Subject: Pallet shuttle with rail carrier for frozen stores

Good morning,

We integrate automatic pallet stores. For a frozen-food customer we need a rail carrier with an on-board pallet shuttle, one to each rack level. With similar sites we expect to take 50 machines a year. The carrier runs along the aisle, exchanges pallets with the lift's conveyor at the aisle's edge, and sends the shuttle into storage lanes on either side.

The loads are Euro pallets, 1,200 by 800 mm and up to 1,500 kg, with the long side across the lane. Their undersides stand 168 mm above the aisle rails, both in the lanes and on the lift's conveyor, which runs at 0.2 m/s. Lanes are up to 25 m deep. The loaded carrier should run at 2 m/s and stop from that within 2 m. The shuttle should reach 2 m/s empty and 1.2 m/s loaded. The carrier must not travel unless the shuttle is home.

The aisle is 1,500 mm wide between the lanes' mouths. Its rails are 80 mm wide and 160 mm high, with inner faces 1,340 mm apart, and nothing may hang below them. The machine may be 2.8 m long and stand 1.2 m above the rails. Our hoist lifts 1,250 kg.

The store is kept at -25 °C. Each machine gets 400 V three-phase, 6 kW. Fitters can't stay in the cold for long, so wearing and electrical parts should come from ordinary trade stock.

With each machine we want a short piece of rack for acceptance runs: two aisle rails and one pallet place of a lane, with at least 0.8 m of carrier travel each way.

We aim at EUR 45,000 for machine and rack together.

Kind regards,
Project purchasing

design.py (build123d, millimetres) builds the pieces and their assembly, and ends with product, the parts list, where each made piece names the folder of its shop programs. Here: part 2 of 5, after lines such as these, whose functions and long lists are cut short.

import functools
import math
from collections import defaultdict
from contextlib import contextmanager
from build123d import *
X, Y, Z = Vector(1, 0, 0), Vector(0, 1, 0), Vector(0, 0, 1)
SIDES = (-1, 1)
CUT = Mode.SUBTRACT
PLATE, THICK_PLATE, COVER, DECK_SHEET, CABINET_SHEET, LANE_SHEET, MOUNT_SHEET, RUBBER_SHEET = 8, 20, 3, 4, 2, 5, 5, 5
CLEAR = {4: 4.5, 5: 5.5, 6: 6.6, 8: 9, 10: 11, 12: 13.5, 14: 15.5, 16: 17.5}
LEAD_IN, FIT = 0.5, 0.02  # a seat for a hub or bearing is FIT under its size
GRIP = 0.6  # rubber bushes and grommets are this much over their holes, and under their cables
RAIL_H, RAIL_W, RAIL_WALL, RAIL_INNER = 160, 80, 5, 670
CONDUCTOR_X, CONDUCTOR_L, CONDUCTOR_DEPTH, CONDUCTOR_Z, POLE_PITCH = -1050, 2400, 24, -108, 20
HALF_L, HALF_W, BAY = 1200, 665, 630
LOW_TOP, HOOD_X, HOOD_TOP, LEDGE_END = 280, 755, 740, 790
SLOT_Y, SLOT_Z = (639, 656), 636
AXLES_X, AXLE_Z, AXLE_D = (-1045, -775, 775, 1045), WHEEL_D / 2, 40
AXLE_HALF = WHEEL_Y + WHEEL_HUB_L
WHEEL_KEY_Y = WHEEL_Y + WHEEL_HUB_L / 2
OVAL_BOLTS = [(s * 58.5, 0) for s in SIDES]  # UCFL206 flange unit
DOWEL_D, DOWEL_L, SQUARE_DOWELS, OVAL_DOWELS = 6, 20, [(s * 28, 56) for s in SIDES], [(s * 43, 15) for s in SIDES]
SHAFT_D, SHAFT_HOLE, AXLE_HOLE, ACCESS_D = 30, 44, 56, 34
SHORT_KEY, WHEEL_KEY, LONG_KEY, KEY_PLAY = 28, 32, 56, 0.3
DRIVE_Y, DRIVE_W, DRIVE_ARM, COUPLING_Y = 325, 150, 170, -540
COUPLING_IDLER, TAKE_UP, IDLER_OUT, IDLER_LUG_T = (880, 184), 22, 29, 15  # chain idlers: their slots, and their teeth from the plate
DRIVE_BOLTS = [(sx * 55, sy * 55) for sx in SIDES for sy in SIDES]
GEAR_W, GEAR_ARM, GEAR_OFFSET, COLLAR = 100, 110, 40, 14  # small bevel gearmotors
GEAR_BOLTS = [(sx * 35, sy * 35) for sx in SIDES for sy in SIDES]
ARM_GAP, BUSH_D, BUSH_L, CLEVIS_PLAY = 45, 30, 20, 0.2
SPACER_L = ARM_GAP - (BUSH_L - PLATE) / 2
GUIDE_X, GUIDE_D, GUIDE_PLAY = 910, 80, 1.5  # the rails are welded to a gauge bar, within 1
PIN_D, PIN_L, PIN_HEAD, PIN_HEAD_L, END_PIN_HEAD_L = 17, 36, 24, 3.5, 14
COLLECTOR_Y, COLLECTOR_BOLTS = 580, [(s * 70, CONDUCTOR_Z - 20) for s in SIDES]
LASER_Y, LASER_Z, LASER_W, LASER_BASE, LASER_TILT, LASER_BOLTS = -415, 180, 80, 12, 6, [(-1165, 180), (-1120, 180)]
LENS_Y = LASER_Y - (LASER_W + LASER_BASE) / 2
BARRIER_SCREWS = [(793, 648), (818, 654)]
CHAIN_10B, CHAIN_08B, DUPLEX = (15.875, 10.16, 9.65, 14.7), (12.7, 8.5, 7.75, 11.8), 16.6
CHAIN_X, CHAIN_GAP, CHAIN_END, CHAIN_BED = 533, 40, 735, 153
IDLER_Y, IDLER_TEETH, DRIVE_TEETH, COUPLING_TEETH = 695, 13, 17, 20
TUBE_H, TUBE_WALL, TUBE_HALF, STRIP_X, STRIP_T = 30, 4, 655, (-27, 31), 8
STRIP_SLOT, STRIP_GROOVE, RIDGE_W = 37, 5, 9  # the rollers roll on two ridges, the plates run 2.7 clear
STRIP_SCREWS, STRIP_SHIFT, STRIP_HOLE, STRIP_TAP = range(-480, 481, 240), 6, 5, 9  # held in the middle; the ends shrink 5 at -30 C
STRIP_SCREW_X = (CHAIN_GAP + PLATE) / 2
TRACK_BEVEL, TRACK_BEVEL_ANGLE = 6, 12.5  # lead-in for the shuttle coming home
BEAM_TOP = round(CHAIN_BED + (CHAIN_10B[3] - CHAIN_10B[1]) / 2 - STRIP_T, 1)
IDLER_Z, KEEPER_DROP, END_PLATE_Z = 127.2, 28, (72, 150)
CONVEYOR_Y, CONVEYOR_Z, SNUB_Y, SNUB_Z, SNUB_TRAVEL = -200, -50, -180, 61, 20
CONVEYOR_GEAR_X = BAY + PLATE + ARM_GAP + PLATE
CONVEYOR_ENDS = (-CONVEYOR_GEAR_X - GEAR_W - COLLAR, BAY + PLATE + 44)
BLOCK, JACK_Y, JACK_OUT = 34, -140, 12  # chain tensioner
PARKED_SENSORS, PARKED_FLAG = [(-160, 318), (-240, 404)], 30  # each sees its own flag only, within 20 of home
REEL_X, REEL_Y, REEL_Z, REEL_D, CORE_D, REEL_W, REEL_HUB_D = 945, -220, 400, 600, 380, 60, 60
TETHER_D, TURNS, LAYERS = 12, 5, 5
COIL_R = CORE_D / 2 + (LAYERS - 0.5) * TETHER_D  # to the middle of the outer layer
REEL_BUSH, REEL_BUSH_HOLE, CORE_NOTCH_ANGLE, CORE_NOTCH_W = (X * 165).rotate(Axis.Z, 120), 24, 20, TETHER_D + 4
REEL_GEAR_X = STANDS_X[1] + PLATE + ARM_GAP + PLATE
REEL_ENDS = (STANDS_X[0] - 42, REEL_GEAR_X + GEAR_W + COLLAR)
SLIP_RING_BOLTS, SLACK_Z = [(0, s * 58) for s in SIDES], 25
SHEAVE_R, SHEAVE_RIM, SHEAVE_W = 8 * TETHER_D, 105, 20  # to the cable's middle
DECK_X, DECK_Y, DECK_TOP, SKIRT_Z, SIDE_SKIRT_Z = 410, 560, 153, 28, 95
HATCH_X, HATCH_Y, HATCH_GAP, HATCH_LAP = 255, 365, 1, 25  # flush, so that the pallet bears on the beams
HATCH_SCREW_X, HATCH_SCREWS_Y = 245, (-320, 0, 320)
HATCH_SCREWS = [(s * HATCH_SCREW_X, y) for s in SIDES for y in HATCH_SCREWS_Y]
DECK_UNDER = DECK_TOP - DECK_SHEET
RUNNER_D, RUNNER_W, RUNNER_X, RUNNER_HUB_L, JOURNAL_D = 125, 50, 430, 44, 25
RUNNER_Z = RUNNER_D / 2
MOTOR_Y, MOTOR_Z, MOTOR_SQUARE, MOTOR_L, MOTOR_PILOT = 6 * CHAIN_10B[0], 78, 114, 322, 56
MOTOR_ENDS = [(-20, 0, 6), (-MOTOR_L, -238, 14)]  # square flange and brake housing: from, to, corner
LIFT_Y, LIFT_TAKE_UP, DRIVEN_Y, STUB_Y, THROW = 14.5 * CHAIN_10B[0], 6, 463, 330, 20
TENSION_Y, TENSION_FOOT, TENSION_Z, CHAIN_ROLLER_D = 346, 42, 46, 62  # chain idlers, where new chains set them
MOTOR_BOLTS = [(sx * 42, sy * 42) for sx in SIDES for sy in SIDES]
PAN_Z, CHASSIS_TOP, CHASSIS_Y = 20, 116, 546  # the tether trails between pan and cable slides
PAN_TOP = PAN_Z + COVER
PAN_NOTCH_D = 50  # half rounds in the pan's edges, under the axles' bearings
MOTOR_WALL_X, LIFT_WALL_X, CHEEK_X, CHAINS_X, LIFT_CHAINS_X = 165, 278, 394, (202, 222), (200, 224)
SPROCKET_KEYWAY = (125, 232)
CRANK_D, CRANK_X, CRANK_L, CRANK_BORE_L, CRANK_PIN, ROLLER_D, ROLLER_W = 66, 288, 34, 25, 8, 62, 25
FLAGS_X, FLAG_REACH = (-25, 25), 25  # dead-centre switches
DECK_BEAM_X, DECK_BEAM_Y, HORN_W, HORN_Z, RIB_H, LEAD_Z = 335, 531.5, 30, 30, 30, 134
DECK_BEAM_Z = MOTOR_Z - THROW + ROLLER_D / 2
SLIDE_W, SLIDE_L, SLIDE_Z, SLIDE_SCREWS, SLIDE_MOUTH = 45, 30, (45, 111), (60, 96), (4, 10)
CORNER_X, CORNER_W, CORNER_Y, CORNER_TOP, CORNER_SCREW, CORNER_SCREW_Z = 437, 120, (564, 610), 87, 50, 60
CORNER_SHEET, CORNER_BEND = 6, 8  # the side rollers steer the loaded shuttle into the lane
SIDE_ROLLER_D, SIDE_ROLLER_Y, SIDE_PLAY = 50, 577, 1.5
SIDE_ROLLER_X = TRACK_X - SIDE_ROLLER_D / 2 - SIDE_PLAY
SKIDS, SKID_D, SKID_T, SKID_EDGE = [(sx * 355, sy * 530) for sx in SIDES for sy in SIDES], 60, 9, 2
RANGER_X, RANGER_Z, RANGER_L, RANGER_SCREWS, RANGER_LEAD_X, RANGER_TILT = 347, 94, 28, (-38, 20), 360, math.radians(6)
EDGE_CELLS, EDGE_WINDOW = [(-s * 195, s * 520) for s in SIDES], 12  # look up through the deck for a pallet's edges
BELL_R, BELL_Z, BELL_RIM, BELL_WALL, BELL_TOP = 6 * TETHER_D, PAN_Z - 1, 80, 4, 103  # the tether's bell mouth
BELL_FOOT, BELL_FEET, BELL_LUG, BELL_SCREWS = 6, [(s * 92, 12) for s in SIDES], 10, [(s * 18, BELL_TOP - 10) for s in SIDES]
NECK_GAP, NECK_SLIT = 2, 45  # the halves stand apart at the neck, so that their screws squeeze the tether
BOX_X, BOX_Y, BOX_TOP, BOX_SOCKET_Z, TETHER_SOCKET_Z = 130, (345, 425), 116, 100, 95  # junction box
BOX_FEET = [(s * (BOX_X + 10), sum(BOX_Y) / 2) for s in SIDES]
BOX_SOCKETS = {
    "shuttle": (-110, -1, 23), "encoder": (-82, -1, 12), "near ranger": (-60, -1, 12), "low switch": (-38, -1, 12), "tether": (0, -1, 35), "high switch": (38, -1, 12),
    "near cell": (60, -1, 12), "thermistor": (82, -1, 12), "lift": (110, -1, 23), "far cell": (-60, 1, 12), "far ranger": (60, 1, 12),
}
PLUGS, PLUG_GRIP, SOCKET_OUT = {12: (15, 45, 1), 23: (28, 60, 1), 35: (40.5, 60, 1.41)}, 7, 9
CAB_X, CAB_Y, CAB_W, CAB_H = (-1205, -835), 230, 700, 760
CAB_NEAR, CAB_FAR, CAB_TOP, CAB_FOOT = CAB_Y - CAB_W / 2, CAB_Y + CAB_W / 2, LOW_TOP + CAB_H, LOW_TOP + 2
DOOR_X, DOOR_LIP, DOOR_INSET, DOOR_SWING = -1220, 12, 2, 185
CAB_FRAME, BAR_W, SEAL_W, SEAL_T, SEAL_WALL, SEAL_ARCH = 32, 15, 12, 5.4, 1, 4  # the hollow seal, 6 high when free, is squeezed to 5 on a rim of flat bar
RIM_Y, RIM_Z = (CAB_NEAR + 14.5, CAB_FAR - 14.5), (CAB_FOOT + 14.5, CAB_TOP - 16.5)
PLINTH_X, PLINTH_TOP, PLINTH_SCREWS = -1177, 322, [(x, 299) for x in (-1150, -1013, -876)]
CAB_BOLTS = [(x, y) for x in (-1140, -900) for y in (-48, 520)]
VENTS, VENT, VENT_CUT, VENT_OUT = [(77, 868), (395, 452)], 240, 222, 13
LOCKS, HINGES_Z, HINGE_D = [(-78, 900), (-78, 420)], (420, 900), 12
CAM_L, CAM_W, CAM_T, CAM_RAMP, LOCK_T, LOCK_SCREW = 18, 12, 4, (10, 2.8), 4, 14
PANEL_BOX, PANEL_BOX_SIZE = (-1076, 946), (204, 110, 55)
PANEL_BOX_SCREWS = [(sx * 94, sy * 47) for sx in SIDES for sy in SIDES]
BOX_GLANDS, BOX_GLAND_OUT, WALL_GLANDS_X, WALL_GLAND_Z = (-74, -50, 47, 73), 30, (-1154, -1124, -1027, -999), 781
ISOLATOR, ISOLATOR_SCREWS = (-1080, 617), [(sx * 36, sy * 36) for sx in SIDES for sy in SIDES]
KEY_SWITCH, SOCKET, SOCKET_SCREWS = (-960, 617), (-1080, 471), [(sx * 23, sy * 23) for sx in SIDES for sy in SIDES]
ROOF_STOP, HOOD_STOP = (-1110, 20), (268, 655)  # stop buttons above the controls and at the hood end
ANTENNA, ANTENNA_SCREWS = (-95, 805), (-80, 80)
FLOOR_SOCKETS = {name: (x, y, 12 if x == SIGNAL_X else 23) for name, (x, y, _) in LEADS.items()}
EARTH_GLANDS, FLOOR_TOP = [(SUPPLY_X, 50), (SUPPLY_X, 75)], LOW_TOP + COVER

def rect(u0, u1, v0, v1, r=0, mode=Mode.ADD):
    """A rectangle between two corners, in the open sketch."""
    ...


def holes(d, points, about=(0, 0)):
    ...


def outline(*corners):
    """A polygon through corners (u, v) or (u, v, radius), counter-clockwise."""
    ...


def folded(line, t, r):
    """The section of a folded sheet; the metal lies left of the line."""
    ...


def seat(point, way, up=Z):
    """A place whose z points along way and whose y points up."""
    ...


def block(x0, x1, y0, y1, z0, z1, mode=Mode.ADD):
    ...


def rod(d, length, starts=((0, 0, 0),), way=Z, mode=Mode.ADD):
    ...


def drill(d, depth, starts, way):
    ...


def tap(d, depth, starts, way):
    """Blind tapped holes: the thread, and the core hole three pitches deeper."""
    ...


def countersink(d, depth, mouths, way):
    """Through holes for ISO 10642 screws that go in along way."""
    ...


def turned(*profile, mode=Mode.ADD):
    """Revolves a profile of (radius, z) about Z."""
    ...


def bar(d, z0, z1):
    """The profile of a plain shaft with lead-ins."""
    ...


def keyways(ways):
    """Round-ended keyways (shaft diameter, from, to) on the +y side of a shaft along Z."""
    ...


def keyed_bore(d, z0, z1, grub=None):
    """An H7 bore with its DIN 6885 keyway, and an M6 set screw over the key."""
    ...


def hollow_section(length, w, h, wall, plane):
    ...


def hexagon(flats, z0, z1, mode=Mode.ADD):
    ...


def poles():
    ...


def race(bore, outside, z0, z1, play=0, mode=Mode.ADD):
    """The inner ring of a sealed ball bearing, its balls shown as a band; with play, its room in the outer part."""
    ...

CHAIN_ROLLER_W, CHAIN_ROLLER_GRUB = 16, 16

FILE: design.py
def make_chain_roller():  # CSB206; it carries the shuttle's chain over and under the lift shaft
    with BuildPart() as part:
        turned(*bar(CHAIN_ROLLER_D, -CHAIN_ROLLER_W / 2, CHAIN_ROLLER_W / 2))
        race(0, 41, -CHAIN_ROLLER_W / 2, CHAIN_ROLLER_W / 2, 0.05, CUT)
    return part.part


def make_chain_roller_race():
    half = CHAIN_ROLLER_W / 2
    with BuildPart() as part:
        race(SHAFT_D, 41, -half, half)
        turned((SHAFT_D / 2, half), (20.5, half), (20.5, 22), (SHAFT_D / 2, 22))
        drill(6, 25, [(0, 0, CHAIN_ROLLER_GRUB)], Y)
    return part.part


def keyway_at(d, middle, length=SHORT_KEY, slack=0):
    """A keyway for one key; slack lengthens it toward +z, or -z if negative, so that the key can slide in under its hub."""
    return d, middle - length / 2 + min(slack, 0), middle + length / 2 + max(slack, 0)


END_TAP = 25
DRIVE_KEY_Y = DRIVE_Y + DRIVE_W + COLLAR - LONG_KEY / 2
GEAR_KEY = GEAR_W + COLLAR - LONG_KEY / 2 - 4
COUPLING_KEY_Y = COUPLING_Y + 10
IDLE_AXLE_KEYWAYS = [keyway_at(AXLE_D, s * WHEEL_KEY_Y, WHEEL_KEY) for s in SIDES]
DRIVEN_AXLE_KEYWAYS = IDLE_AXLE_KEYWAYS + [keyway_at(AXLE_D, DRIVE_KEY_Y, LONG_KEY, LONG_KEY + 2), keyway_at(AXLE_D, COUPLING_KEY_Y, slack=SHORT_KEY + 8)]
CONVEYOR_KEY_X = CHAIN_X - 12
CONVEYOR_KEYWAYS = [keyway_at(SHAFT_D, s * CONVEYOR_KEY_X) for s in SIDES] + [keyway_at(SHAFT_D, -CONVEYOR_GEAR_X - GEAR_KEY, LONG_KEY)]
REEL_KEYWAYS = [keyway_at(SHAFT_D, REEL_X, LONG_KEY), keyway_at(SHAFT_D, REEL_GEAR_X + GEAR_KEY, LONG_KEY)]
RUNNER_KEY_X = RUNNER_X + 22
SHUTTLE_AXLE_KEYWAYS = [keyway_at(JOURNAL_D, s * RUNNER_KEY_X) for s in SIDES] + [(SHAFT_D, *SPROCKET_KEYWAY)]
LIFT_SHAFT_KEYWAYS = [(SHAFT_D, -SPROCKET_KEYWAY[1], -SPROCKET_KEYWAY[0])]
SHUTTLE_AXLE_HALF = RUNNER_X + RUNNER_HUB_L - 0.5
LIFT_SHAFT_HALF = CRANK_X + CRANK_BORE_L
CRANK_PIN_Z = CRANK_BORE_L / 2
STUB_D, STUB_COLLAR = 44, RUNNER_X - CHEEK_X - PLATE
CRANK_JOURNAL = ROLLER_W - 0.5


def journal(shoulder, end):
    """A shaft's outline from a shoulder to its end, where a wheel sits."""
    r = (JOURNAL_D - FIT) / 2
    return [(r, shoulder), (r, end - LEAD_IN), (r - LEAD_IN, end), (0, end)]


def shuttle_axle_profile():
    half = [(SHAFT_D / 2, RUNNER_X - LEAD_IN), (SHAFT_D / 2 - LEAD_IN, RUNNER_X), *journal(RUNNER_X, SHUTTLE_AXLE_HALF)]
    return [(r, -z) for r, z in reversed(half)] + half


def carrier_axle(ways):
    with BuildPart() as part:
        turned(*bar(AXLE_D, -AXLE_HALF, AXLE_HALF))
        keyways(ways)
        for s in SIDES:
            tap(10, END_TAP, [(0, 0, s * AXLE_HALF)], -s * Z)
    return part.part


def make_idle_axle():
    return carrier_axle(IDLE_AXLE_KEYWAYS)


def make_driven_axle():
    return carrier_axle(DRIVEN_AXLE_KEYWAYS)


def make_conveyor_shaft():
    with BuildPart() as part:
        turned(*bar(SHAFT_D, *CONVEYOR_ENDS))
        keyways(CONVEYOR_KEYWAYS)
    return part.part


def make_reel_shaft():
    with BuildPart() as part:
        turned(*bar(SHAFT_D, *REEL_ENDS))
        keyways(REEL_KEYWAYS)
    return part.part


def make_shuttle_axle():
    with BuildPart() as part:
        turned(*shuttle_axle_profile())
        keyways(SHUTTLE_AXLE_KEYWAYS)
        for s in SIDES:
            tap(10, END_TAP, [(0, 0, s * SHUTTLE_AXLE_HALF)], -s * Z)
    return part.part


def make_lift_shaft():
    with BuildPart() as part:
        turned(*bar(SHAFT_D, -LIFT_SHAFT_HALF, LIFT_SHAFT_HALF))
        keyways(LIFT_SHAFT_KEYWAYS)
        drill(CRANK_PIN, SHAFT_D, [(0, SHAFT_D / 2, s * (CRANK_X + CRANK_PIN_Z)) for s in SIDES], -Y)
        drill(8, SHAFT_D, [(SHAFT_D / 2, 0, x) for x in FLAGS_X], -X)
    return part.part


def stub_pin_profile():
    spigot = [(r, -z) for r, z in reversed(journal(0, PLATE - 0.5))]
    return spigot + [(STUB_D / 2, 0), (STUB_D / 2, STUB_COLLAR - 1), (STUB_D / 2 - 1, STUB_COLLAR)] + journal(STUB_COLLAR, STUB_COLLAR + RUNNER_HUB_L - 0.5)


def make_stub_pin():
    profile = stub_pin_profile()
    with BuildPart() as part:
        turned(*profile)
        tap(10, END_TAP, [(0, 0, profile[0][1])], Z)
        tap(10, END_TAP, [(0, 0, profile[-1][1])], -Z)
    return part.part


def make_eccentric():
    with BuildPart() as part:
        turned(*bar(CRANK_D, 0, CRANK_L)[:3], (CRANK_D / 2, CRANK_L), (0, CRANK_L))
        with Locations((0, -THROW, CRANK_L)):
            Cylinder((JOURNAL_D - FIT) / 2, CRANK_JOURNAL, align=(Align.CENTER, Align.CENTER, Align.MIN))
        chamfer(part.edges().group_by(Axis.Z)[-1], LEAD_IN)
        turned((0, 0), (SHAFT_D / 2 + LEAD_IN, 0), (SHAFT_D / 2, LEAD_IN), (SHAFT_D / 2, CRANK_BORE_L), (0, CRANK_BORE_L), mode=CUT)
        tap(10, END_TAP, [(0, -THROW, CRANK_L + CRANK_JOURNAL)], -Z)
        drill(CRANK_PIN, CRANK_D, [(0, CRANK_D / 2, CRANK_PIN_Z)], -Y)
    return part.part


def make_lift_roller():  # NUTR2562
    with BuildPart() as part:
        turned((0, 0.5), (ROLLER_D / 2, 0.5, 1), (ROLLER_D / 2, ROLLER_W - 0.5, 1), (0, ROLLER_W - 0.5))
        race(0, 40, 0, ROLLER_W, 0.05, CUT)
    return part.part


def make_lift_roller_race():
    with BuildPart() as part:
        race(JOURNAL_D, 40, 0, ROLLER_W)
    return part.part


PIN_TAP, KEEPER_TAP, PIN_SHORT = 22, (5, 10), 0.3  # a pin is short of its plate, so that its screw clamps the inner ring


def pin_profile(head):
    r, top = PIN_D / 2 - FIT, PIN_L + head
    return [(0, PIN_SHORT), (r - LEAD_IN, PIN_SHORT), (r, PIN_SHORT + LEAD_IN), (r, PIN_L), (PIN_HEAD / 2, PIN_L), (PIN_HEAD / 2, top - LEAD_IN), (PIN_HEAD / 2 - LEAD_IN, top), (0, top)]


def make_roller_pin():
    with BuildPart() as part:
        turned(*pin_profile(PIN_HEAD_L))
        tap(10, PIN_TAP, [(0, 0, PIN_SHORT)], Z)
    return part.part


def make_idler_pin():
    with BuildPart() as part:
        turned(*pin_profile(END_PIN_HEAD_L))
        tap(10, PIN_TAP, [(0, 0, PIN_SHORT)], Z)
        tap(*KEEPER_TAP, [(0, 0, PIN_L + END_PIN_HEAD_L)], -Z)
    return part.part


def sleeve():
    with BuildPart() as part:
        race(PIN_D, 26, 0, PIN_L)
    return part.part


def roller(d, z0, z1):
    with BuildPart() as part:
        turned((0, z0), (d / 2, z0, 2), (d / 2, z1, 2), (0, z1))
        race(0, 26, 0, PIN_L, 0.05, CUT)
    return part.part


def make_guide_roller():
    return roller(GUIDE_D, 6, 32)


def make_side_roller():
    return roller(SIDE_ROLLER_D, 10, 34)


SHEAVE_BORE, SHEAVE_HUB, SHEAVE_L = PIN_D + 0.2, 30, PIN_L - 0.8  # acetal shrinks 0.1 onto the pin in a freezer
GROOVE_W, GROOVE_DEPTH, GROOVE_CORNER = TETHER_D + 1, SHEAVE_RIM - SHEAVE_R + TETHER_D / 2, 5


def sheave_profile():
    side, hub = (SHEAVE_L - SHEAVE_W) / 2, SHEAVE_HUB / 2
    return [(0, 0), (hub, 0), (hub, side), (SHEAVE_RIM, side), (SHEAVE_RIM, SHEAVE_L - side), (hub, SHEAVE_L - side), (hub, SHEAVE_L), (0, SHEAVE_L)]


def make_sheave():
    with BuildPart() as part:
        turned(*sheave_profile())
        with BuildSketch(Plane.XZ), Locations((SHEAVE_RIM, SHEAVE_L / 2)):
            RectangleRounded(2 * GROOVE_DEPTH, GROOVE_W, GROOVE_CORNER)
        revolve(axis=Axis.Z, mode=CUT)
        drill(SHEAVE_BORE, SHEAVE_L, [(0, 0, 0)], Z)
    return part.part


# ---------------------------------------------------------------- chains and sprockets


def pitch_radius(chain, teeth):
    return chain[0] / 2 / math.sin(math.pi / teeth)


def toothed(chain, teeth, rows, tooth_at=90):
    """Sprocket teeth to ISO 606 about z = 0."""
    pitch, roller_d, width, height = chain
    r, seat_r = pitch_radius(chain, teeth), roller_d / 2 + 0.15
    with BuildSketch(mode=Mode.PRIVATE) as rim:
        Circle(r + 0.27 * pitch)
        with PolarLocations(r, teeth, tooth_at + 180 / teeth):
            Circle(seat_r, mode=CUT)
            Polygon((-seat_r / 2, -0.86 * seat_r), (pitch / 2, -0.64 * pitch), (pitch / 2, 0.64 * pitch), (-seat_r / 2, 0.86 * seat_r), align=None, mode=CUT)
    for z in rows:
        extrude(Plane.XY.offset(z) * rim.sketch, (width - 0.75) / 2, both=True)
    if len(rows) > 1:
        rod(2 * r - height - 3, DUPLEX, [(0, 0, -DUPLEX / 2)])


SPROCKET_HUB, SPROCKET_GRUB, DUPLEX_HUB, DUPLEX_GRUB = 25, 17, 30, 22


def sprocket(chain, teeth, bore, hub_d, rows=(0,), hub=SPROCKET_HUB, grub=SPROCKET_GRUB, tooth_at=90):
    with BuildPart() as part:
        toothed(chain, teeth, rows, tooth_at)
        turned(*bar(hub_d, 0, hub))
        keyed_bore(bore, -DUPLEX, hub, grub)
    return part.part


def make_coupling_sprocket():
    return sprocket(CHAIN_10B, COUPLING_TEETH, AXLE_D, 70)


def make_conveyor_sprocket():
    return sprocket(CHAIN_10B, DRIVE_TEETH, SHAFT_D, 60, (-DUPLEX / 2, DUPLEX / 2), DUPLEX_HUB, DUPLEX_GRUB, -90)


def make_lift_sprocket():
    return sprocket(CHAIN_10B, DRIVE_TEETH, SHAFT_D, 60)


def make_shuttle_sprocket():
    return sprocket(CHAIN_08B, DRIVE_TEETH, SHAFT_D, 52)


def make_idler():
    with BuildPart() as part:
        toothed(CHAIN_10B, IDLER_TEETH, (-DUPLEX / 2, DUPLEX / 2))
        race(0, 26, -CHAIN_GAP / 2, PIN_L - CHAIN_GAP / 2, 0.05, CUT)
    return part.part


def tension_idler(chain):
    with BuildPart() as part:
        toothed(chain, IDLER_TEETH, (IDLER_OUT,))
        turned(*bar(36, 10, IDLER_OUT))
        race(0, 26, 0, PIN_L, 0.05, CUT)
    return part.part


def chain_way(chain, wheels):
    """A chain's pitch line round its wheels (u, v, teeth, 1 or -1 for a left or right turn); a plain roller has a fraction for teeth.
    Gives its legs as (links, edge), and the places, in links, where pins are seated in the teeth."""
    runs, legs, seats = [], [], []
    for a, b in zip(wheels, wheels[1:] + wheels[:1]):
        ra, rb = (w[3] * pitch_radius(chain, w[2]) for w in (a, b))
        heading = math.atan2(b[1] - a[1], b[0] - a[0]) - math.asin((rb - ra) / math.dist(a[:2], b[:2]))
        right = Vector(math.sin(heading), -math.cos(heading))
        runs.append((heading, Vector(*a[:2]) + right * ra, Vector(*b[:2]) + right * rb))
    for (u, v, teeth, turn), (before, _, _), (after, start, end) in zip(wheels, runs[-1:] + runs, runs):
        r, step, entry = pitch_radius(chain, teeth), math.tau / teeth, before - turn * math.pi / 2
        first, wrap = turn * (math.pi / 2 + step / 2 - entry) % step, turn * (after - before) % math.tau
        if isinstance(teeth, int):
            seats += [sum(links for links, _ in legs) + first / step + n for n in range(math.floor((wrap - first) / step) + 1)]
        arc = Edge.make_three_point_arc(*[(u + r * math.cos(a), v + r * math.sin(a)) for a in (entry + turn * wrap * share for share in (0, 0.5, 1))])
        legs += [(wrap / step, arc), ((end - start).length / chain[0], Edge.make_line(start, end))]
    return legs, seats


def chain_pins(chain, wheels):
    """The pins: seated in the teeth, a pitch apart next to them, and evenly spaced between."""
    legs, seats = chain_way(chain, wheels)
    total, pins = sum(links for links, _ in legs), []
    for a, b in zip(seats, seats[1:] + [seats[0] + total]):
        count = int(b - seats[0] + 0.51) - int(a - seats[0] + 0.51)
        for n in range(count):
            along = (a + n + (b - a - count) * min(max((n - 2) / (count - 4), 0), 1)) % total
            for links, edge in legs:
                if 0 <= along < links:
                    pins.append(edge.position_at(along / links))
                along -= links
    return pins


def roller_chain(chain, wheels, spread=0):
    """A closed roller chain about z = 0; spread is the distance between the rows of a duplex chain."""
    pins, leaf = chain_pins(chain, wheels), 1.5
    links, inner = list(zip(pins, pins[1:] + pins[:1])), (chain[2] + spread) / 2
    layers = [(s * (inner + leaf / 2 + k * (leaf + 0.1)), leaf, links[k::2]) for s in SIDES for k in (0, 1)]
    if spread:
        layers.append((0, spread - chain[2], links[::2]))
    with BuildPart() as part:
        plates = []
        for z, thickness, row in layers:
            for a, b in row[: len(links) // 2]:
                plates.append(link_plate(round((b - a).length, 1), chain[3], thickness).moved(Location(Plane((a + b) / 2 + Z * z, b - a, Z))))
        rod(chain[1], 2 * (inner + 2 * leaf + 0.7), [p - Z * (inner + 2 * leaf + 0.7) for p in pins])
        add(plates)
    return part.part


@functools.cache
def link_plate(pitch, height, thickness):
    with BuildPart(mode=Mode.PRIVATE) as part:
        with BuildSketch():
            SlotCenterToCenter(pitch, height)
        extrude(amount=thickness / 2, both=True)
    return part.part


def make_conveyor_chain():
    ends = [(s * IDLER_Y, IDLER_Z, IDLER_TEETH, 1) for s in (1, -1)]
    return roller_chain(CHAIN_10B, ends + [(CONVEYOR_Y, CONVEYOR_Z, DRIVE_TEETH, 1), (SNUB_Y, SNUB_Z, IDLER_TEETH, -1)], DUPLEX)


def coupling_wheels():
    return [(x, AXLE_Z, COUPLING_TEETH, 1) for x in AXLES_X[2:]] + [(*COUPLING_IDLER, IDLER_TEETH, 1)]


def make_coupling_chain():
    return roller_chain(CHAIN_10B, coupling_wheels())


def make_lift_chain(side):
    return roller_chain(CHAIN_10B, [(-MOTOR_Y, MOTOR_Z, DRIVE_TEETH, 1), (side * LIFT_Y, MOTOR_Z, DRIVE_TEETH, 1)])


def shuttle_wheels(side):
    plain = (side * LIFT_Y, MOTOR_Z, 18.5, 1)  # the plates' edges ride on the roller
    way = [plain, (side * TENSION_Y, TENSION_Z, IDLER_TEETH, -1), (side * DRIVEN_Y, RUNNER_Z, DRIVE_TEETH, 1), plain]
    return [(MOTOR_Y, MOTOR_Z, DRIVE_TEETH, 1), *way[::side]]


def make_shuttle_chain(side):
    return roller_chain(CHAIN_08B, shuttle_wheels(side))


# ---------------------------------------------------------------- chain beams


def make_track_plate():
    """The chain beam's inner plate, which also guides the shuttle."""
    toe, run = 15, TRACK_BEVEL / math.tan(math.radians(TRACK_BEVEL_ANGLE))
    with BuildPart() as part:
        with BuildSketch(Plane.YZ):
            add(outline((-HALF_W, 0), (HALF_W, 0), (HALF_W, toe), (CHAIN_END, toe, 3), (CHAIN_END, BEAM_TOP, 22), (-CHAIN_END, BEAM_TOP, 22), (-CHAIN_END, toe, 3), (-HALF_W, toe)))
            holes(CLEAR[10], [(s * IDLER_Y, IDLER_Z) for s in SIDES])
        extrude(amount=PLATE / 2, both=True)
        with BuildSketch():
            for s in SIDES:
                add(outline(*[(-PLATE / 2, s * (CHAIN_END - run)), (TRACK_BEVEL - PLATE / 2, s * CHAIN_END), (-PLATE / 2, s * CHAIN_END)][::s]))
        extrude(amount=BEAM_TOP, mode=CUT)
    return part.part


def make_chain_guard():
    with BuildPart() as part:
        with BuildSketch(Plane.YZ):
            rect(-TUBE_HALF, TUBE_HALF, 0, BEAM_TOP)
            for y0, y1 in ((-480, -260), (-80, 180), (220, 480)):
                rect(y0, y1, 25, 100, 15, CUT)
            with Locations((SNUB_Y, SNUB_Z)):
                SlotCenterToCenter(SNUB_TRAVEL, CLEAR[10], mode=CUT)
        extrude(amount=PLATE / 2, both=True)
        tap(4, STRIP_TAP, [(0, y, BEAM_TOP) for y in STRIP_SCREWS], -Z)
    return part.part


def make_chain_tube():
    with BuildPart() as part:
        hollow_section(2 * TUBE_HALF, CHAIN_GAP, TUBE_H, TUBE_WALL, Plane.XZ)
    return part.part


STRIP_EDGES = (-STRIP_SLOT / 2, *((s * DUPLEX + t * RIDGE_W) / 2 for s in SIDES for t in SIDES), STRIP_SLOT / 2)
STRIP_GROOVES = list(zip(STRIP_EDGES[::2], STRIP_EDGES[1::2]))


def make_wear_strip():
    with BuildPart() as part:
        with BuildSketch(Plane.YZ.offset(STRIP_X[0])):
            add(outline((-TUBE_HALF, 0), (TUBE_HALF, 0), (TUBE_HALF - STRIP_T, STRIP_T), (STRIP_T - TUBE_HALF, STRIP_T)))
        extrude(amount=STRIP_X[1] - STRIP_X[0])
        for x0, x1 in STRIP_GROOVES:
            block(x0, x1, -TUBE_HALF, TUBE_HALF, STRIP_T - STRIP_GROOVE, STRIP_T, CUT)
        with BuildSketch():
            with Locations((STRIP_SCREW_X, 0)):
                Circle(STRIP_HOLE / 2)
            with Locations(*[(STRIP_SCREW_X, y) for y in STRIP_SCREWS if y]):
                SlotCenterToCenter(2 * STRIP_SHIFT, STRIP_HOLE, rotation=90)
        extrude(amount=STRIP_T, mode=CUT)
    return part.part


def make_end_plate():
    back, front, (foot, top) = TUBE_HALF - IDLER_Y, CHAIN_END - IDLER_Y + 3, END_PLATE_Z
    with BuildPart() as part:
        with BuildSketch(Plane.YZ):
            add(outline((back, foot), (front, foot, 3), (front, top, 20), (back, top)))
            holes(PIN_HEAD + 0.4, [(0, IDLER_Z)])
            holes(5, [(0, IDLER_Z - KEEPER_DROP)])
        extrude(amount=PLATE / 2, both=True)
    return part.part


def make_pin_keeper():
    with BuildPart() as part:
        with BuildSketch():
            rect(-13, 13, -KEEPER_DROP - 10, 14, 5)
            holes(CLEAR[5], [(0, 0), (0, -KEEPER_DROP)])
        extrude(amount=COVER)
    return part.part


def make_tension_block():
    with BuildPart() as part:
        with BuildSketch():
            RectangleRounded(BLOCK, BLOCK, 2)
            holes(CLEAR[10], [(0, 0)])
        extrude(amount=THICK_PLATE)
    return part.part


def make_jack_lug():
    with BuildPart() as part:
        with BuildSketch(Plane.XZ):
            add(outline((0, -18), (2 * JACK_OUT + 2, -18, 5), (2 * JACK_OUT + 2, 18, 5), (0, 18)))
            holes(8, [(JACK_OUT, 0)])
        extrude(amount=PLATE / 2, both=True)
    return part.part


# ---------------------------------------------------------------- drives, all


def finned_motor(d, start, length, way):
    """A ribbed motor frame with its fan cowl, which also covers the brake."""
    plane, cowl = Plane(seat(start, way)), 0.35 * length
    with BuildSketch(mode=Mode.PRIVATE) as frame:
        Circle(d / 2 - 10)
        with PolarLocations(d / 2 - 7, 20, 9):
            Rectangle(12, 3)
    extrude(plane * frame.sketch, length - cowl)
    rod(d, 12, [start], way)
    rod(d, cowl, [Vector(*start) + way * (length - cowl)], way)


def make_travel_gearmotor():
    with BuildPart() as part:
        with BuildSketch():
            add(outline((-85, -90, 25), (85, -90, 25), (85, 150, 10), (-85, 150, 10)))
        extrude(amount=DRIVE_W)
        finned_motor(200, (0, 150, DRIVE_W / 2), 420, Y)
        rod(60, 40, [(0, 570, DRIVE_W / 2)], Y)  # encoder
        block(85, 160, 250, 380, DRIVE_W / 2 - 50, DRIVE_W / 2 + 50)  # terminal box
        race(0, 60, 0, DRIVE_W, 0.05, CUT)
        drill(10, 20, [(u, v, 0) for u, v in DRIVE_BOLTS], Z)
    return part.part


def hollow_output(bore, outside, width):
    with BuildPart() as part:
        race(0, outside, 0, width)
        rod(outside, COLLAR, [(0, 0, width)])
        keyed_bore(bore, 0, width + COLLAR, width + COLLAR / 2 - 1)
    return part.part


def make_travel_output():
    return hollow_output(AXLE_D, 60, DRIVE_W)


def bevel_gearmotor():
    with BuildSketch(mode=Mode.PRIVATE) as case:
        add(outline((-75, -48, 10), (48, -48, 14), (48, 85, 30), (-75, 85, 10)))
    extrude(case.sketch, GEAR_W)
    finned_motor(130, (-75, GEAR_OFFSET, GEAR_W / 2), 250, -X)
    race(0, 50, 0, GEAR_W, 0.05, CUT)
    drill(8, 16, [(u, v, 0) for u, v in GEAR_BOLTS], Z)


def make_conveyor_gearmotor():
    with BuildPart() as part:
        bevel_gearmotor()
        block(-200, -120, GEAR_OFFSET - 35, GEAR_OFFSET + 35, GEAR_W, GEAR_W + 40)  # terminal box
    return part.part


def make_reel_gearmotor():
    with BuildPart() as part:
        bevel_gearmotor()
        block(-200, -120, GEAR_OFFSET + 50, GEAR_OFFSET + 105, GEAR_W / 2 - 35, GEAR_W / 2 + 35)  # terminal box
        rod(60, 35, [(-325, GEAR_OFFSET, GEAR_W / 2)], -X)  # encoder
    return part.part


def make_bevel_output():
    return hollow_output(SHAFT_D, 50, GEAR_W)


def torque_arm(bolts, d, bore, reach):
    half = bolts[-1][0] + 2 * d - 2
    with BuildPart() as part:
        with BuildSketch():
            add(outline((-half, -half, 12), (half, -half, 12), (reach + 28, -24, 20), (reach + 28, 24, 20), (half, half, 12), (-half, half, 12)))
            holes(bore, [(0, 0)])
            holes(CLEAR[d], bolts)
            holes(BUSH_D, [(reach, 0)])
        extrude(amount=-PLATE)
    return part.part


def make_long_torque_arm():
    return torque_arm(DRIVE_BOLTS, 10, 66, DRIVE_ARM)


def make_short_torque_arm():
    return torque_arm(GEAR_BOLTS, 8, 56, GEAR_ARM)


def make_rubber_bush():
    # The bolt clamps the bush's steel sleeve; sleeve and rubber are one solid
    r = (BUSH_D + GRIP) / 2
    with BuildPart() as part:
        turned((5.25, 0), (r - 1, 0), (r, 2), (r, BUSH_L - 2), (r - 1, BUSH_L), (5.25, BUSH_L))
    return part.part


SPACER_D = 36


def make_torque_spacer():
    with BuildPart() as part:
        turned(*bar(SPACER_D, 0, SPACER_L))
        drill(CLEAR[10], SPACER_L, [(0, 0, 0)], Z)
    return part.part


MOTOR_KEYS = (CHAINS_X[0] - MOTOR_WALL_X - 10, CHAINS_X[1] - MOTOR_WALL_X + 10)
MOTOR_LEADS, MOTOR_PLUG_OUT, MOTOR_PLUG_TOP = (-305, -289), 16, 27


def make_planetary_gearmotor():
    """Flange on z = 0, plugs on the -x side."""
    half = MOTOR_SQUARE / 2
    with BuildPart() as part:
        for z0, z1, corner in MOTOR_ENDS:
            with BuildSketch(Plane.XY.offset(z0)) as section:
                Rectangle(MOTOR_SQUARE, MOTOR_SQUARE)
                chamfer(section.vertices(), corner)
            extrude(amount=z1 - z0)
        rod(MOTOR_SQUARE - 6, MOTOR_L - 20, [(0, 0, -MOTOR_L + 10)])
        rod(MOTOR_PILOT, PLATE - 1)
        block(-half - 30, -half, -22, MOTOR_PLUG_TOP, -MOTOR_L + 8, -MOTOR_L + 42)
        race(0, 40, -40, PLATE - 1, 0.05, CUT)
        drill(8, 18, [(u, v, 0) for u, v in MOTOR_BOLTS], -Z)
    return part.part


def make_planetary_output():
    with BuildPart() as part:
        race(0, 40, -39.9, PLATE - 1)
        turned(*bar(SHAFT_D, 0, 86))
        keyways([keyway_at(SHAFT_D, z) for z in MOTOR_KEYS])
    return part.part


# ---------------------------------------------------------------- cable reel, all


def make_reel_flange():
    with BuildPart() as part:
        with BuildSketch():
            Circle(REEL_D / 2)
            holes(REEL_HUB_D + 0.4, [(0, 0)])
            holes(REEL_BUSH_HOLE, [(REEL_BUSH.X, REEL_BUSH.Y)])
            with PolarLocations(115, 6, 90):
                Circle(48, mode=CUT)
            with PolarLocations(243, 12):
                Circle(30, mode=CUT)
        extrude(amount=COVER / 2, both=True)
    return part.part


CORE_HOLE = 12  # for the driver of the hub's set screw


def make_reel_core():
    with BuildPart() as part:
        with BuildSketch():
            Circle(CORE_D / 2)
            Circle(CORE_D / 2 - COVER, mode=CUT)
        extrude(amount=REEL_W / 2, both=True)
        drill(CORE_HOLE, 10, [(0, CORE_D / 2 + 1, 0)], -Y)
        with BuildSketch(Plane.YZ.rotated((0, 0, -CORE_NOTCH_ANGLE / 2))):
            rect(CORE_D / 2 - 2 * COVER, CORE_D / 2 + COVER, REEL_W / 2 - CORE_NOTCH_W, REEL_W / 2)
        revolve(axis=Axis.Z, revolution_arc=CORE_NOTCH_ANGLE, mode=CUT)
    return part.part


REEL_HUB_HALF = REEL_W / 2 + COVER + 3


def make_reel_hub():
    with BuildPart() as part:
        turned(*bar(REEL_HUB_D, -REEL_HUB_HALF, REEL_HUB_HALF))
        keyed_bore(SHAFT_D, -REEL_HUB_HALF, REEL_HUB_HALF, 0)
    return part.part


def make_tether_coil():
    with BuildPart() as part:
        with BuildSketch(Plane.XZ):
            rect(CORE_D / 2, COIL_R, -REEL_W / 2, REEL_W / 2)
            with Locations((COIL_R, 0)), GridLocations(0, REEL_W / TURNS, 1, TURNS):
                Circle(TETHER_D / 2 - 0.1)
        revolve(axis=Axis.Z)
    return part.part


SLIP_L, SLIP_COLLAR, SLIP_LUG = 57, 18, 6


def make_slip_ring():
    with BuildPart() as part:
        with BuildSketch():
            SlotOverall(136, 24, rotation=90)
            holes(CLEAR[6], SLIP_RING_BOLTS)
        extrude(amount=SLIP_LUG)
        rod(90, SLIP_L)
        block(30, 80, -40, 40, 20, SLIP_L - 3)  # terminal box
        race(0, 50, 0, SLIP_L, 0.05, CUT)
    return part.part


def make_slip_ring_rotor():
    with BuildPart() as part:
        race(0, 50, 0.5, SLIP_L - 0.5)
        rod(50, 2, [(0, 0, SLIP_L - 1)])
        rod(80, SLIP_COLLAR - 1, [(0, 0, SLIP_L + 1)])
        drill(SHAFT_D, SLIP_L + SLIP_COLLAR, [(0, 0, 0)], Z)
        drill(6, 40, [(0, 0, SLIP_L + SLIP_COLLAR / 2)], X)
    return part.part


# ---------------------------------------------------------------- shuttle


def bell_feet():
    return [(x, s * y) for x, y in BELL_FEET for s in SIDES]


def make_chassis_pan():
    with BuildPart() as part:
        with BuildSketch():
            rect(-CHEEK_X, CHEEK_X, -CHASSIS_Y - PLATE, CHASSIS_Y + PLATE)
            holes(2 * BELL_RIM + 0.6, [(0, 0)])
            holes(CLEAR[6], SKIDS)
            for s, x in zip((1, -1), CHAINS_X):
                rect(x - 12, x + 12, s * (TENSION_Y - 36), s * (DRIVEN_Y + 30), 6, CUT)  # under idler and sprocket
            for s in SIDES:
                for start, end, corner in MOTOR_ENDS:  # under the gearmotors' square ends
                    half = MOTOR_SQUARE / 2 - corner + 8
                    rect(s * (MOTOR_WALL_X + start - 3), s * (MOTOR_WALL_X + end + 3), s * (MOTOR_Y - half), s * (MOTOR_Y + half), 5, CUT)
                holes(PAN_NOTCH_D, [(s * CHEEK_X, t * DRIVEN_Y) for t in SIDES])
        extrude(amount=COVER)
        countersink(4, COVER, [(x, y, 0) for x, y in BOX_FEET + bell_feet()], Z)
    return part.part


def make_parked_flag():
    with BuildPart() as part:
        with BuildSketch():
            RectangleRounded(PARKED_FLAG, PARKED_FLAG, 3)
        extrude(amount=-PLATE)
    return part.part


def make_cell_lug():  # lies on the corner of motor wall and chassis end
    x, y = EDGE_CELLS[0]
    with BuildPart() as part:
        with BuildSketch():
            rect(MOTOR_WALL_X, x + 20, -CHASSIS_Y - PLATE, y + 18, 3)
            holes(18, [(x, y)])
        extrude(amount=PLATE)
    return part.part

def make_bell_mouth():  # one of two halves, which grip the tether in their neck
    bore = (TETHER_D - GRIP) / 2
    with BuildPart() as part:
        with BuildSketch(Plane.XZ):
            add(outline((BELL_RIM, BELL_Z), (BELL_RIM, BELL_Z + BELL_WALL), (bore + BELL_WALL, BELL_Z + BELL_WALL, BELL_R - BELL_WALL), (bore + BELL_WALL, BELL_TOP), (bore, BELL_TOP), (bore, BELL_Z, BELL_R)))
        revolve(axis=Axis.Z, revolution_arc=180)
        for (x, z), (u, v) in zip(BELL_SCREWS, BELL_FEET):
            s = math.copysign(1, x)
            block(s * (bore + 2), x + s * 8, 0, BELL_LUG, z - 10, BELL_TOP)
            block(s * (BELL_RIM - 15), u + s * 8, 0, 2 * v, PAN_TOP, PAN_TOP + BELL_FOOT)
        block(-BELL_RIM, BELL_RIM, 0, NECK_GAP / 2, BELL_TOP - NECK_SLIT, BELL_TOP, CUT)
        drill(CLEAR[4], BELL_LUG, [(x, 0, z) for x, z in BELL_SCREWS], Y)
        drill(CLEAR[4], BELL_FOOT, [(u, v, PAN_TOP) for u, v in BELL_FEET], Z)
    return part.part


def shaft_passes():
    holes(SHAFT_HOLE, [(s * DRIVEN_Y, RUNNER_Z) for s in SIDES] + [(s * LIFT_Y, MOTOR_Z) for s in SIDES])


def spanner_ways():
    """Lets a straight driver reach the motor bolts."""
    rect(-152, 152, MOTOR_Z + 30, CHASSIS_TOP + 20, 6, CUT)
    holes(20, [(s * MOTOR_Y + u, MOTOR_Z + v + 4) for s in SIDES for u, v in MOTOR_BOLTS if v < 0])


def lift_bolts():
    """The middles of the slots in which the lift shafts' bearings tension their chains."""
    return [(s * (LIFT_Y + LIFT_TAKE_UP / 2) + u, MOTOR_Z) for s in SIDES for u, _ in OVAL_BOLTS]


def axle_bolts():
    return [(s * DRIVEN_Y + u, RUNNER_Z) for s in SIDES for u, _ in OVAL_BOLTS]


def make_chassis_cheek():
    end, nose, nose_top, r = CHASSIS_Y + PLATE, CORNER_Y[1] - CORNER_SHEET, CORNER_TOP - CORNER_SHEET, CORNER_BEND + 1
    with BuildPart() as part:
        with BuildSketch(Plane.YZ):
            add(outline((-nose, PAN_Z, 3), (nose, PAN_Z, 3), (nose, nose_top, r), (end, nose_top), (end, CHASSIS_TOP), (-end, CHASSIS_TOP), (-end, nose_top), (-nose, nose_top, r)))
            shaft_passes()
            spanner_ways()
            holes(JOURNAL_D + 0.3, [(s * STUB_Y, RUNNER_Z) for s in SIDES])
            holes(CLEAR[14], axle_bolts())
            holes(ACCESS_D, lift_bolts())
            for s in SIDES:
                holes(DOWEL_D, OVAL_DOWELS, (s * DRIVEN_Y, RUNNER_Z))
        extrude(amount=PLATE / 2, both=True)
    return part.part


def make_lift_wall():
    with BuildPart() as part:
        with BuildSketch(Plane.YZ):
            rect(-CHASSIS_Y, CHASSIS_Y, PAN_TOP, CHASSIS_TOP)
            shaft_passes()
            spanner_ways()
            holes(ACCESS_D - 2, axle_bolts())
            with Locations(*lift_bolts()):
                SlotCenterToCenter(LIFT_TAKE_UP, CLEAR[14], mode=CUT)
        extrude(amount=PLATE / 2, both=True)
    return part.part


def make_motor_wall():
    top = MOTOR_Z + MOTOR_SQUARE / 2 + 1
    with BuildPart() as part:
        with BuildSketch(Plane.YZ):
            rect(-CHASSIS_Y, CHASSIS_Y, PAN_TOP, CHASSIS_TOP)
            rect(MOTOR_Y - 62, MOTOR_Y + 62, PAN_TOP + 20, top, 6)
            shaft_passes()
            with Locations((MOTOR_Y, MOTOR_Z + 50)):
                SlotCenterToCenter(100, MOTOR_PILOT + 0.4, rotation=90, mode=CUT)
            holes(CLEAR[8], MOTOR_BOLTS, (MOTOR_Y, MOTOR_Z))
            holes(ACCESS_D, lift_bolts())
            holes(ACCESS_D - 2, axle_bolts())
            with Locations(*[(s * TENSION_Y, TENSION_FOOT + TAKE_UP / 2) for s in SIDES]):
                SlotCenterToCenter(TAKE_UP, CLEAR[10], rotation=90, mode=CUT)
        extrude(amount=PLATE / 2, both=True)
    return part.part


def make_chassis_end():
    with BuildPart() as part:
        with BuildSketch(Plane.XZ):
            rect(-CHEEK_X, CHEEK_X, PAN_TOP, CHASSIS_TOP)
        extrude(amount=-PLATE)
        countersink(8, PLATE, [(s * DECK_BEAM_X, PLATE, z) for s in SIDES for z in SLIDE_SCREWS], -Y)
    return part.part


def make_switch_lug():
    with BuildPart() as part:
        with BuildSketch(Plane.XZ):
            add(outline((-45, PAN_TOP), (45, PAN_TOP), (45, MOTOR_Z + 20, 8), (-45, MOTOR_Z + 20, 8)))
            holes(12, [(x, MOTOR_Z) for x in FLAGS_X])
        extrude(amount=-PLATE)
    return part.part


def corner_bracket(side):
    back, front = CORNER_Y
    with BuildPart() as part:
        with BuildSketch(Plane.YZ):
            add(folded([(front, 38), (front, CORNER_TOP), (back - 4, CORNER_TOP)], CORNER_SHEET, CORNER_BEND))
        extrude(amount=CORNER_W / 2, both=True)
        block(-side * CORNER_W / 2, side * (DECK_X + 4 - CORNER_X), back - 4, back, 0, CORNER_TOP, CUT)  # clears the deck's skirt
        drill(CLEAR[10], CORNER_SHEET, [(side * (SIDE_ROLLER_X - CORNER_X), SIDE_ROLLER_Y, CORNER_TOP)], -Z)
        drill(4, CORNER_SHEET, [(s * CORNER_SCREW, front, CORNER_SCREW_Z) for s in SIDES], -Y)
    return part.part


def make_right_corner_bracket():
    return corner_bracket(1)


def make_left_corner_bracket():
    return corner_bracket(-1)


def corner_strip(foot, thickness):
    with BuildPart() as part:
        with BuildSketch():
            rect(-CORNER_W / 2, CORNER_W / 2, foot - CORNER_SCREW_Z, 18, 2)
            holes(CLEAR[4], [(s * CORNER_SCREW, 0) for s in SIDES])
        extrude(amount=thickness)
    return part.part


def make_sweeper():
    return corner_strip(12, RUBBER_SHEET)


def make_sweeper_clamp():
    return corner_strip(41, COVER)


def make_skid():
    with BuildPart() as part:
        turned((0, 0), (SKID_D / 2, 0), (SKID_D / 2, SKID_T - SKID_EDGE), (SKID_D / 2 - SKID_EDGE, SKID_T), (0, SKID_T))
        countersink(6, SKID_T, [(0, 0, SKID_T)], -Z)
    return part.part


def guide_flank(slot):
    """One side of a guide's slot, (across, z), with the lead-in at its top."""
    return [(slot / 2, SLIDE_Z[0]), (slot / 2, SLIDE_Z[1] - SLIDE_MOUTH[1]), (slot / 2 + SLIDE_MOUTH[0], SLIDE_Z[1])]


def deck_guide(slot, back):
    flank = guide_flank(slot)
    with BuildPart() as part:
        block(-SLIDE_W / 2, SLIDE_W / 2, -SLIDE_L, 0, *SLIDE_Z)
        with BuildSketch(Plane.XZ.offset(back)):
            add(outline(*flank, *[(-x, z) for x, z in reversed(flank)]))
        extrude(amount=SLIDE_L, mode=CUT)
        drill(8, back, [(0, 0, z) for z in SLIDE_SCREWS], -Y)
    return part.part


def make_deck():
    r = DECK_SHEET + 1
    with BuildPart() as part:
        with BuildSketch(Plane.XZ):
            add(folded([(DECK_X, SIDE_SKIRT_Z), (DECK_X, DECK_TOP), (-DECK_X, DECK_TOP), (-DECK_X, SIDE_SKIRT_Z)], DECK_SHEET, r))
        extrude(amount=DECK_Y - 28, both=True)
        with BuildSketch(Plane.YZ):
            add(folded([(DECK_Y, SKIRT_Z), (DECK_Y, DECK_TOP), (-DECK_Y, DECK_TOP), (-DECK_Y, SKIRT_Z)], DECK_SHEET, r))
        extrude(amount=DECK_X - 10, both=True)
        with BuildSketch(Plane.XY.offset(DECK_TOP)):
            RectangleRounded(2 * (HATCH_X + HATCH_GAP), 2 * (HATCH_Y + HATCH_GAP), 5 + HATCH_GAP)
        extrude(amount=-DECK_SHEET, mode=CUT)
        for s in SIDES:
            block(s * (CHEEK_X - 8), s * CHEEK_X * 1.02, -DECK_Y, DECK_Y, 0, SIDE_SKIRT_Z - 1, CUT)  # the chassis cheeks pass here
            drill(4, DECK_SHEET, [(s * RANGER_X, s * DECK_Y, RANGER_Z + z) for z in RANGER_SCREWS], -s * Y)
            drill(RIB_HOLE, DECK_SHEET, [(s * RANGER_LEAD_X, s * DECK_Y, LEAD_Z - 8)], -s * Y)
        drill(EDGE_WINDOW, DECK_SHEET, [(x, y, DECK_TOP) for x, y in EDGE_CELLS], -Z)
    return part.part


def make_hatch():
    with BuildPart() as part:
        with BuildSketch():
            RectangleRounded(2 * HATCH_X, 2 * HATCH_Y, 5)
        extrude(amount=DECK_SHEET)
        countersink(4, DECK_SHEET, [(x, y, DECK_SHEET) for x, y in HATCH_SCREWS], -Z)
    return part.part


def make_hatch_ledge():
    with BuildPart() as part:
        with BuildSketch():
            Rectangle(2 * HATCH_LAP, 2 * HATCH_Y - PLATE)
            holes(4, [(HATCH_SCREW_X - HATCH_X, y) for y in HATCH_SCREWS_Y])
        extrude(amount=-DECK_SHEET)
    return part.part


LEAD_Y, LEAD_X, BEAM_HOLE, RIB_HOLE = 480, 60, 20, 16  # the holes pass an M12 plug


def make_deck_beam():  # lowered, its shoulders stand 1 above the guides, so that a load at the deck's end can't tip it
    end, horn, shoulder = DECK_BEAM_Y, DECK_BEAM_Y - HORN_W, SLIDE_Z[1] + 1
    half = [(horn, DECK_BEAM_Z, 10), (horn, HORN_Z, 3), (end - 4, HORN_Z), (end, HORN_Z + 8), (end, shoulder), (CHASSIS_Y - 1, shoulder), (CHASSIS_Y - 1, DECK_UNDER)]
    with BuildPart() as part:
        with BuildSketch(Plane.YZ):
            add(outline(*half, *[(-y, *rest) for y, *rest in reversed(half)]))
            holes(BEAM_HOLE, [(s * LEAD_Y, LEAD_Z - 8) for s in SIDES])
        extrude(amount=THICK_PLATE / 2, both=True)
    return part.part


def make_deck_rib():
    half = DECK_BEAM_X - THICK_PLATE / 2
    with BuildPart() as part:
        with BuildSketch(Plane.XZ):
            rect(-half, half, DECK_UNDER - RIB_H, DECK_UNDER)
            holes(RIB_HOLE, [(-LEAD_X, LEAD_Z)])
        extrude(amount=PLATE / 2, both=True)
    return part.part


def box_socket(name, out=0):
    """A point on the axis of one of the junction box's sockets."""
    x, side, _ = BOX_SOCKETS[name]
    return Vector(x, BOX_Y[side > 0] + side * out, TETHER_SOCKET_Z if name == "tether" else BOX_SOCKET_Z)


def make_junction_box():
    with BuildPart() as part:
        with BuildSketch(Plane.XY.offset(PAN_TOP)):
            rect(-BOX_X, BOX_X, *BOX_Y, 5)
        extrude(amount=BOX_TOP - PAN_TOP)
        for x, y in BOX_FEET:
            block(x - 10, x + 10, y - 9, y + 9, PAN_TOP, PAN_TOP + BELL_FOOT)
        drill(CLEAR[4], BELL_FOOT, [(x, y, PAN_TOP) for x, y in BOX_FEET], Z)
        for name, (_, side, d) in BOX_SOCKETS.items():
            rod(d, SOCKET_OUT, [box_socket(name)], side * Y)
    return part.part


# ---------------------------------------------------------------- sensors and collector


def make_lane_ranger():
    with BuildPart() as part:
        with BuildSketch():
            RectangleRounded(50, 100, 8)
        extrude(amount=RANGER_L)
        chamfer(part.edges().group_by(Axis.Z)[-1], 4)
        drill(22, 1.5, [(0, -8, RANGER_L)], -Z)  # lens
        ahead = Vector(0, math.sin(RANGER_TILT), math.cos(RANGER_TILT))
        drill(14, 4, [Vector(0, 35, RANGER_L) - ahead * 2], ahead)  # a second beam rises to the next pallet
        drill(CLEAR[4], RANGER_L, [(0, z, 0) for z in RANGER_SCREWS], Z)
        drill(8, 2, [(0, z, RANGER_L) for z in RANGER_SCREWS], -Z)
    return part.part


def make_aisle_laser():  # on its aligning base: a pivot, and a sprung screw that pans the beam
    front, length = -1186, 105
    with BuildPart() as part:
        with BuildSketch(Plane.YZ.offset(front)):
            rect(-LASER_W, -LASER_BASE, -42, 42, 8)
        extrude(amount=length)
        block(front, front + length, -9, 0, -42, 42)
        rod(6, 72, [(front + 8, 1 - LASER_BASE, -36)])
        rod(6, LASER_BASE + 6, [(front + length - 8, -LASER_BASE, 0)], Y)
        drill(44, 3, [(front, LENS_Y - LASER_Y, 0)], X)  # lens
        drill(6, 9, [(x, 0, 0) for x, _ in LASER_BOLTS], -Y)
    return part.part


BARRIER_W, BARRIER_END = 19, 830


def make_light_barrier():
    with BuildPart() as part:
        with BuildSketch(Plane.XZ):
            rect(HOOD_X + COVER + 1, BARRIER_END, SLOT_Z + 2, HOOD_TOP - 8, 4)
            holes(5, BARRIER_SCREWS)
        extrude(amount=BARRIER_W / 2, both=True)
    return part.part


def barrel_sensor(d, flats, ahead, behind):
    """A threaded sensor with its lock nut on z = 0, looking along -z."""
    with BuildPart() as part:
        turned(*bar(d, -ahead, behind))
        hexagon(flats, 0, 4)
    return part.part


PHOTOCELL, PROXIMITY, PARKED = (7.5, 34), (18, 22), (15, 27)


def make_photocell():  # M18 x 1
    return barrel_sensor(18, 24, *PHOTOCELL)


def make_proximity_switch():  # M12 x 1
    return barrel_sensor(12, 17, *PROXIMITY)


def make_parked_sensor():  # M18 x 1
    return barrel_sensor(18, 24, *PARKED)


SOCKET_BACK = 12


def make_socket(d):
    with BuildPart() as part:
        turned(*bar(d, -COVER - SOCKET_OUT, SOCKET_BACK))
        hexagon({12: 17, 23: 27}[d], 0, 4)
        drill(d - 3, 6, [(0, 0, -COVER - SOCKET_OUT)], Z)
        block(-0.6, 0.6, d / 2 - 2.5, d / 2 - 1, -COVER - SOCKET_OUT, -COVER - SOCKET_OUT + 6)  # key
    return part.part


def make_plug(d):
    r, length = PLUGS[d][0] / 2, PLUGS[d][1]
    with BuildPart() as part:
        turned((d / 2, 0), (r, 0), (r, 12), (r - 1, 13), (r - 1, length - 12), (0.6 * r, length), (0, length), (0, PLUG_GRIP), (d / 2, PLUG_GRIP))
    return part.part


COLLECTOR_BASE, SHOE_T = 14, 10
SHOE_Y = RAIL_INNER - CONDUCTOR_DEPTH / 2 - SHOE_T


def make_collector_shoe():  # two carbons on a copper strap
    with BuildPart() as part:
        with BuildSketch():
            rect(-75, 75, 0, 3)
            for s in SIDES:
                add(outline(*[(s * u, v) for u, v in ((25, 3), (75, 3), (71, SHOE_T), (29, SHOE_T))][::s]))
        extrude(amount=3, both=True)
    return part.part


def make_collector():  # its sprung arms press the shoes onto the bars
    reach = SHOE_Y - COLLECTOR_Y - PLATE
    with BuildPart() as part:
        block(-82, 82, 0, COLLECTOR_BASE, -38, 38)
        block(-20, 20, 0, 35, -38, 38)
        for z in poles():
            with BuildSketch(Plane.XY.offset(z)):
                for s in SIDES:
                    with Locations((s * 25, 36)):
                        Rectangle(10, 46, rotation=-s * 35)
                    rect(s * 25, s * 75, reach - 10, reach)
            extrude(amount=3, both=True)
        drill(6, 35, [(0, 0, z) for z in poles()], Y)
        drill(6, COLLECTOR_BASE, [(x, 0, z - CONDUCTOR_Z) for x, z in COLLECTOR_BOLTS], Y)
    return part.part


# ---------------------------------------------------------------- cabinet


def shifted(points, about):
    return [(about[0] + u, about[1] + v) for u, v in points]


def make_cabinet_shell():
    t, front, back = CABINET_SHEET, CAB_X[0] + COVER, CAB_X[1]
    with BuildPart() as part:
        with BuildSketch(Plane.XY.offset(CAB_FOOT)):
            add(folded([(front, CAB_NEAR), (back, CAB_NEAR), (back, CAB_FAR), (front, CAB_FAR)], t, t))
        extrude(amount=CAB_TOP - t - CAB_FOOT)
        near = {
            CLEAR[4]: shifted(SOCKET_SCREWS, SOCKET) + shifted(PANEL_BOX_SCREWS, PANEL_BOX) + shifted(ISOLATOR_SCREWS, ISOLATOR), CLEAR[6]: PLINTH_SCREWS,
            12.4: [(x, WALL_GLAND_Z) for x in WALL_GLANDS_X] + [ISOLATOR], 22.5: [KEY_SWITCH], 32: [SOCKET],
        }
        for d, points in near.items():
            drill(d, t, [(x, CAB_NEAR, z) for x, z in points], Y)
        drill(CLEAR[6], t, [(x, CAB_FAR, z) for x, z in PLINTH_SCREWS], -Y)
        for d, points in {CLEAR[4]: [(ANTENNA[0], ANTENNA[1] + z) for z in ANTENNA_SCREWS], 10: [ANTENNA]}.items():
            drill(d, t, [(back, y, z) for y, z in points], -X)
    return part.part


def make_cabinet_roof():
    r = 2 * CABINET_SHEET
    with BuildPart() as part:
        with BuildSketch():
            add(outline((CAB_X[0], CAB_NEAR), (CAB_X[1], CAB_NEAR, r), (CAB_X[1], CAB_FAR, r), (CAB_X[0], CAB_FAR)))
            holes(22.5, [ROOF_STOP])
        extrude(amount=-CABINET_SHEET)
    return part.part


def make_cabinet_floor():
    t = CABINET_SHEET
    with BuildPart() as part:
        with BuildSketch():
            add(outline((CAB_X[0] + COVER, CAB_NEAR + t), (CAB_X[1] - t, CAB_NEAR + t, 3), (CAB_X[1] - t, CAB_FAR - t, 3), (CAB_X[0] + COVER, CAB_FAR - t)))
            for x, y, d in FLOOR_SOCKETS.values():
                holes(d, [(x, y)])
            holes(12.4, EARTH_GLANDS)
            holes(CLEAR[8], CAB_BOLTS)
        extrude(amount=COVER)
    return part.part


def make_cabinet_frame():
    with BuildPart() as part:
        with BuildSketch(Plane.YZ):
            rect(CAB_NEAR, CAB_FAR, CAB_FOOT, CAB_TOP - CABINET_SHEET)
            rect(CAB_NEAR + CAB_FRAME, CAB_FAR - 22, CAB_FOOT + 22, CAB_TOP - 24, 6, CUT)
        extrude(amount=COVER)
    return part.part


DOOR_EDGES = (CAB_NEAR + DOOR_INSET, CAB_FAR - DOOR_INSET, CAB_FOOT, CAB_TOP - DOOR_INSET)


def make_door():
    t, (near, far, foot, top), corner = CABINET_SHEET, DOOR_EDGES, 2 * CABINET_SHEET + 0.5
    with BuildPart() as part:
        with BuildSketch(Plane.XY.offset(foot + corner)):
            add(folded([(DOOR_LIP, far), (0, far), (0, near), (DOOR_LIP, near)], t, t))
        extrude(amount=top - foot - 2 * corner)
        with BuildSketch(Plane.XZ.offset(-far + corner)):
            add(folded([(DOOR_LIP, top), (0, top), (0, foot), (DOOR_LIP, foot)], t, t))
        extrude(amount=far - near - 2 * corner)
        with BuildSketch(Plane.YZ):
            with Locations(*VENTS):
                Rectangle(VENT_CUT, VENT_CUT)
            with Locations(*[(y, z + (CAM_L - CAM_W / 2) / 2) for y, z in LOCKS]):
                SlotOverall(CAM_L + CAM_W / 2 + 0.8, CAM_W + 0.4, rotation=90)
            with Locations(*[(y, z - LOCK_SCREW) for y, z in LOCKS]):
                Circle(2)
        extrude(amount=t, mode=CUT)
    return part.part


RIM_BARS = {"Rim upright": RIM_Z[1] - RIM_Z[0] - BAR_W, "Rim rail": RIM_Y[1] - RIM_Y[0] + BAR_W}


def rim_bar(length):
    with BuildPart() as part:
        Box(PLATE, BAR_W, length)
    return part.part


def make_rim_upright():
    return rim_bar(RIM_BARS["Rim upright"])


def make_rim_rail():
    return rim_bar(RIM_BARS["Rim rail"])


def make_door_seal():  # a hollow D, whose arched walls bend
    (near, far), (foot, top) = RIM_Y, RIM_Z
    with BuildPart() as part:
        for wall, mode in ((0, Mode.ADD), (SEAL_WALL, CUT)):
            half = SEAL_W / 2 - wall
            with BuildPart(mode=mode) as skin:
                with BuildSketch(Plane.YZ.offset(wall)):
                    rect(near - half, far + half, foot - half, top + half, 8 - wall)
                    rect(near + half, far - half, foot + half, top - half, 2 + wall, CUT)
                extrude(amount=SEAL_T - 2 * wall)
                fillet(skin.edges().group_by(Axis.X)[-1], SEAL_ARCH - wall)
        drill(1, 2 * SEAL_WALL, [(2 * SEAL_WALL, CAB_Y, foot - SEAL_W / 2)], Z)  # vent
    return part.part
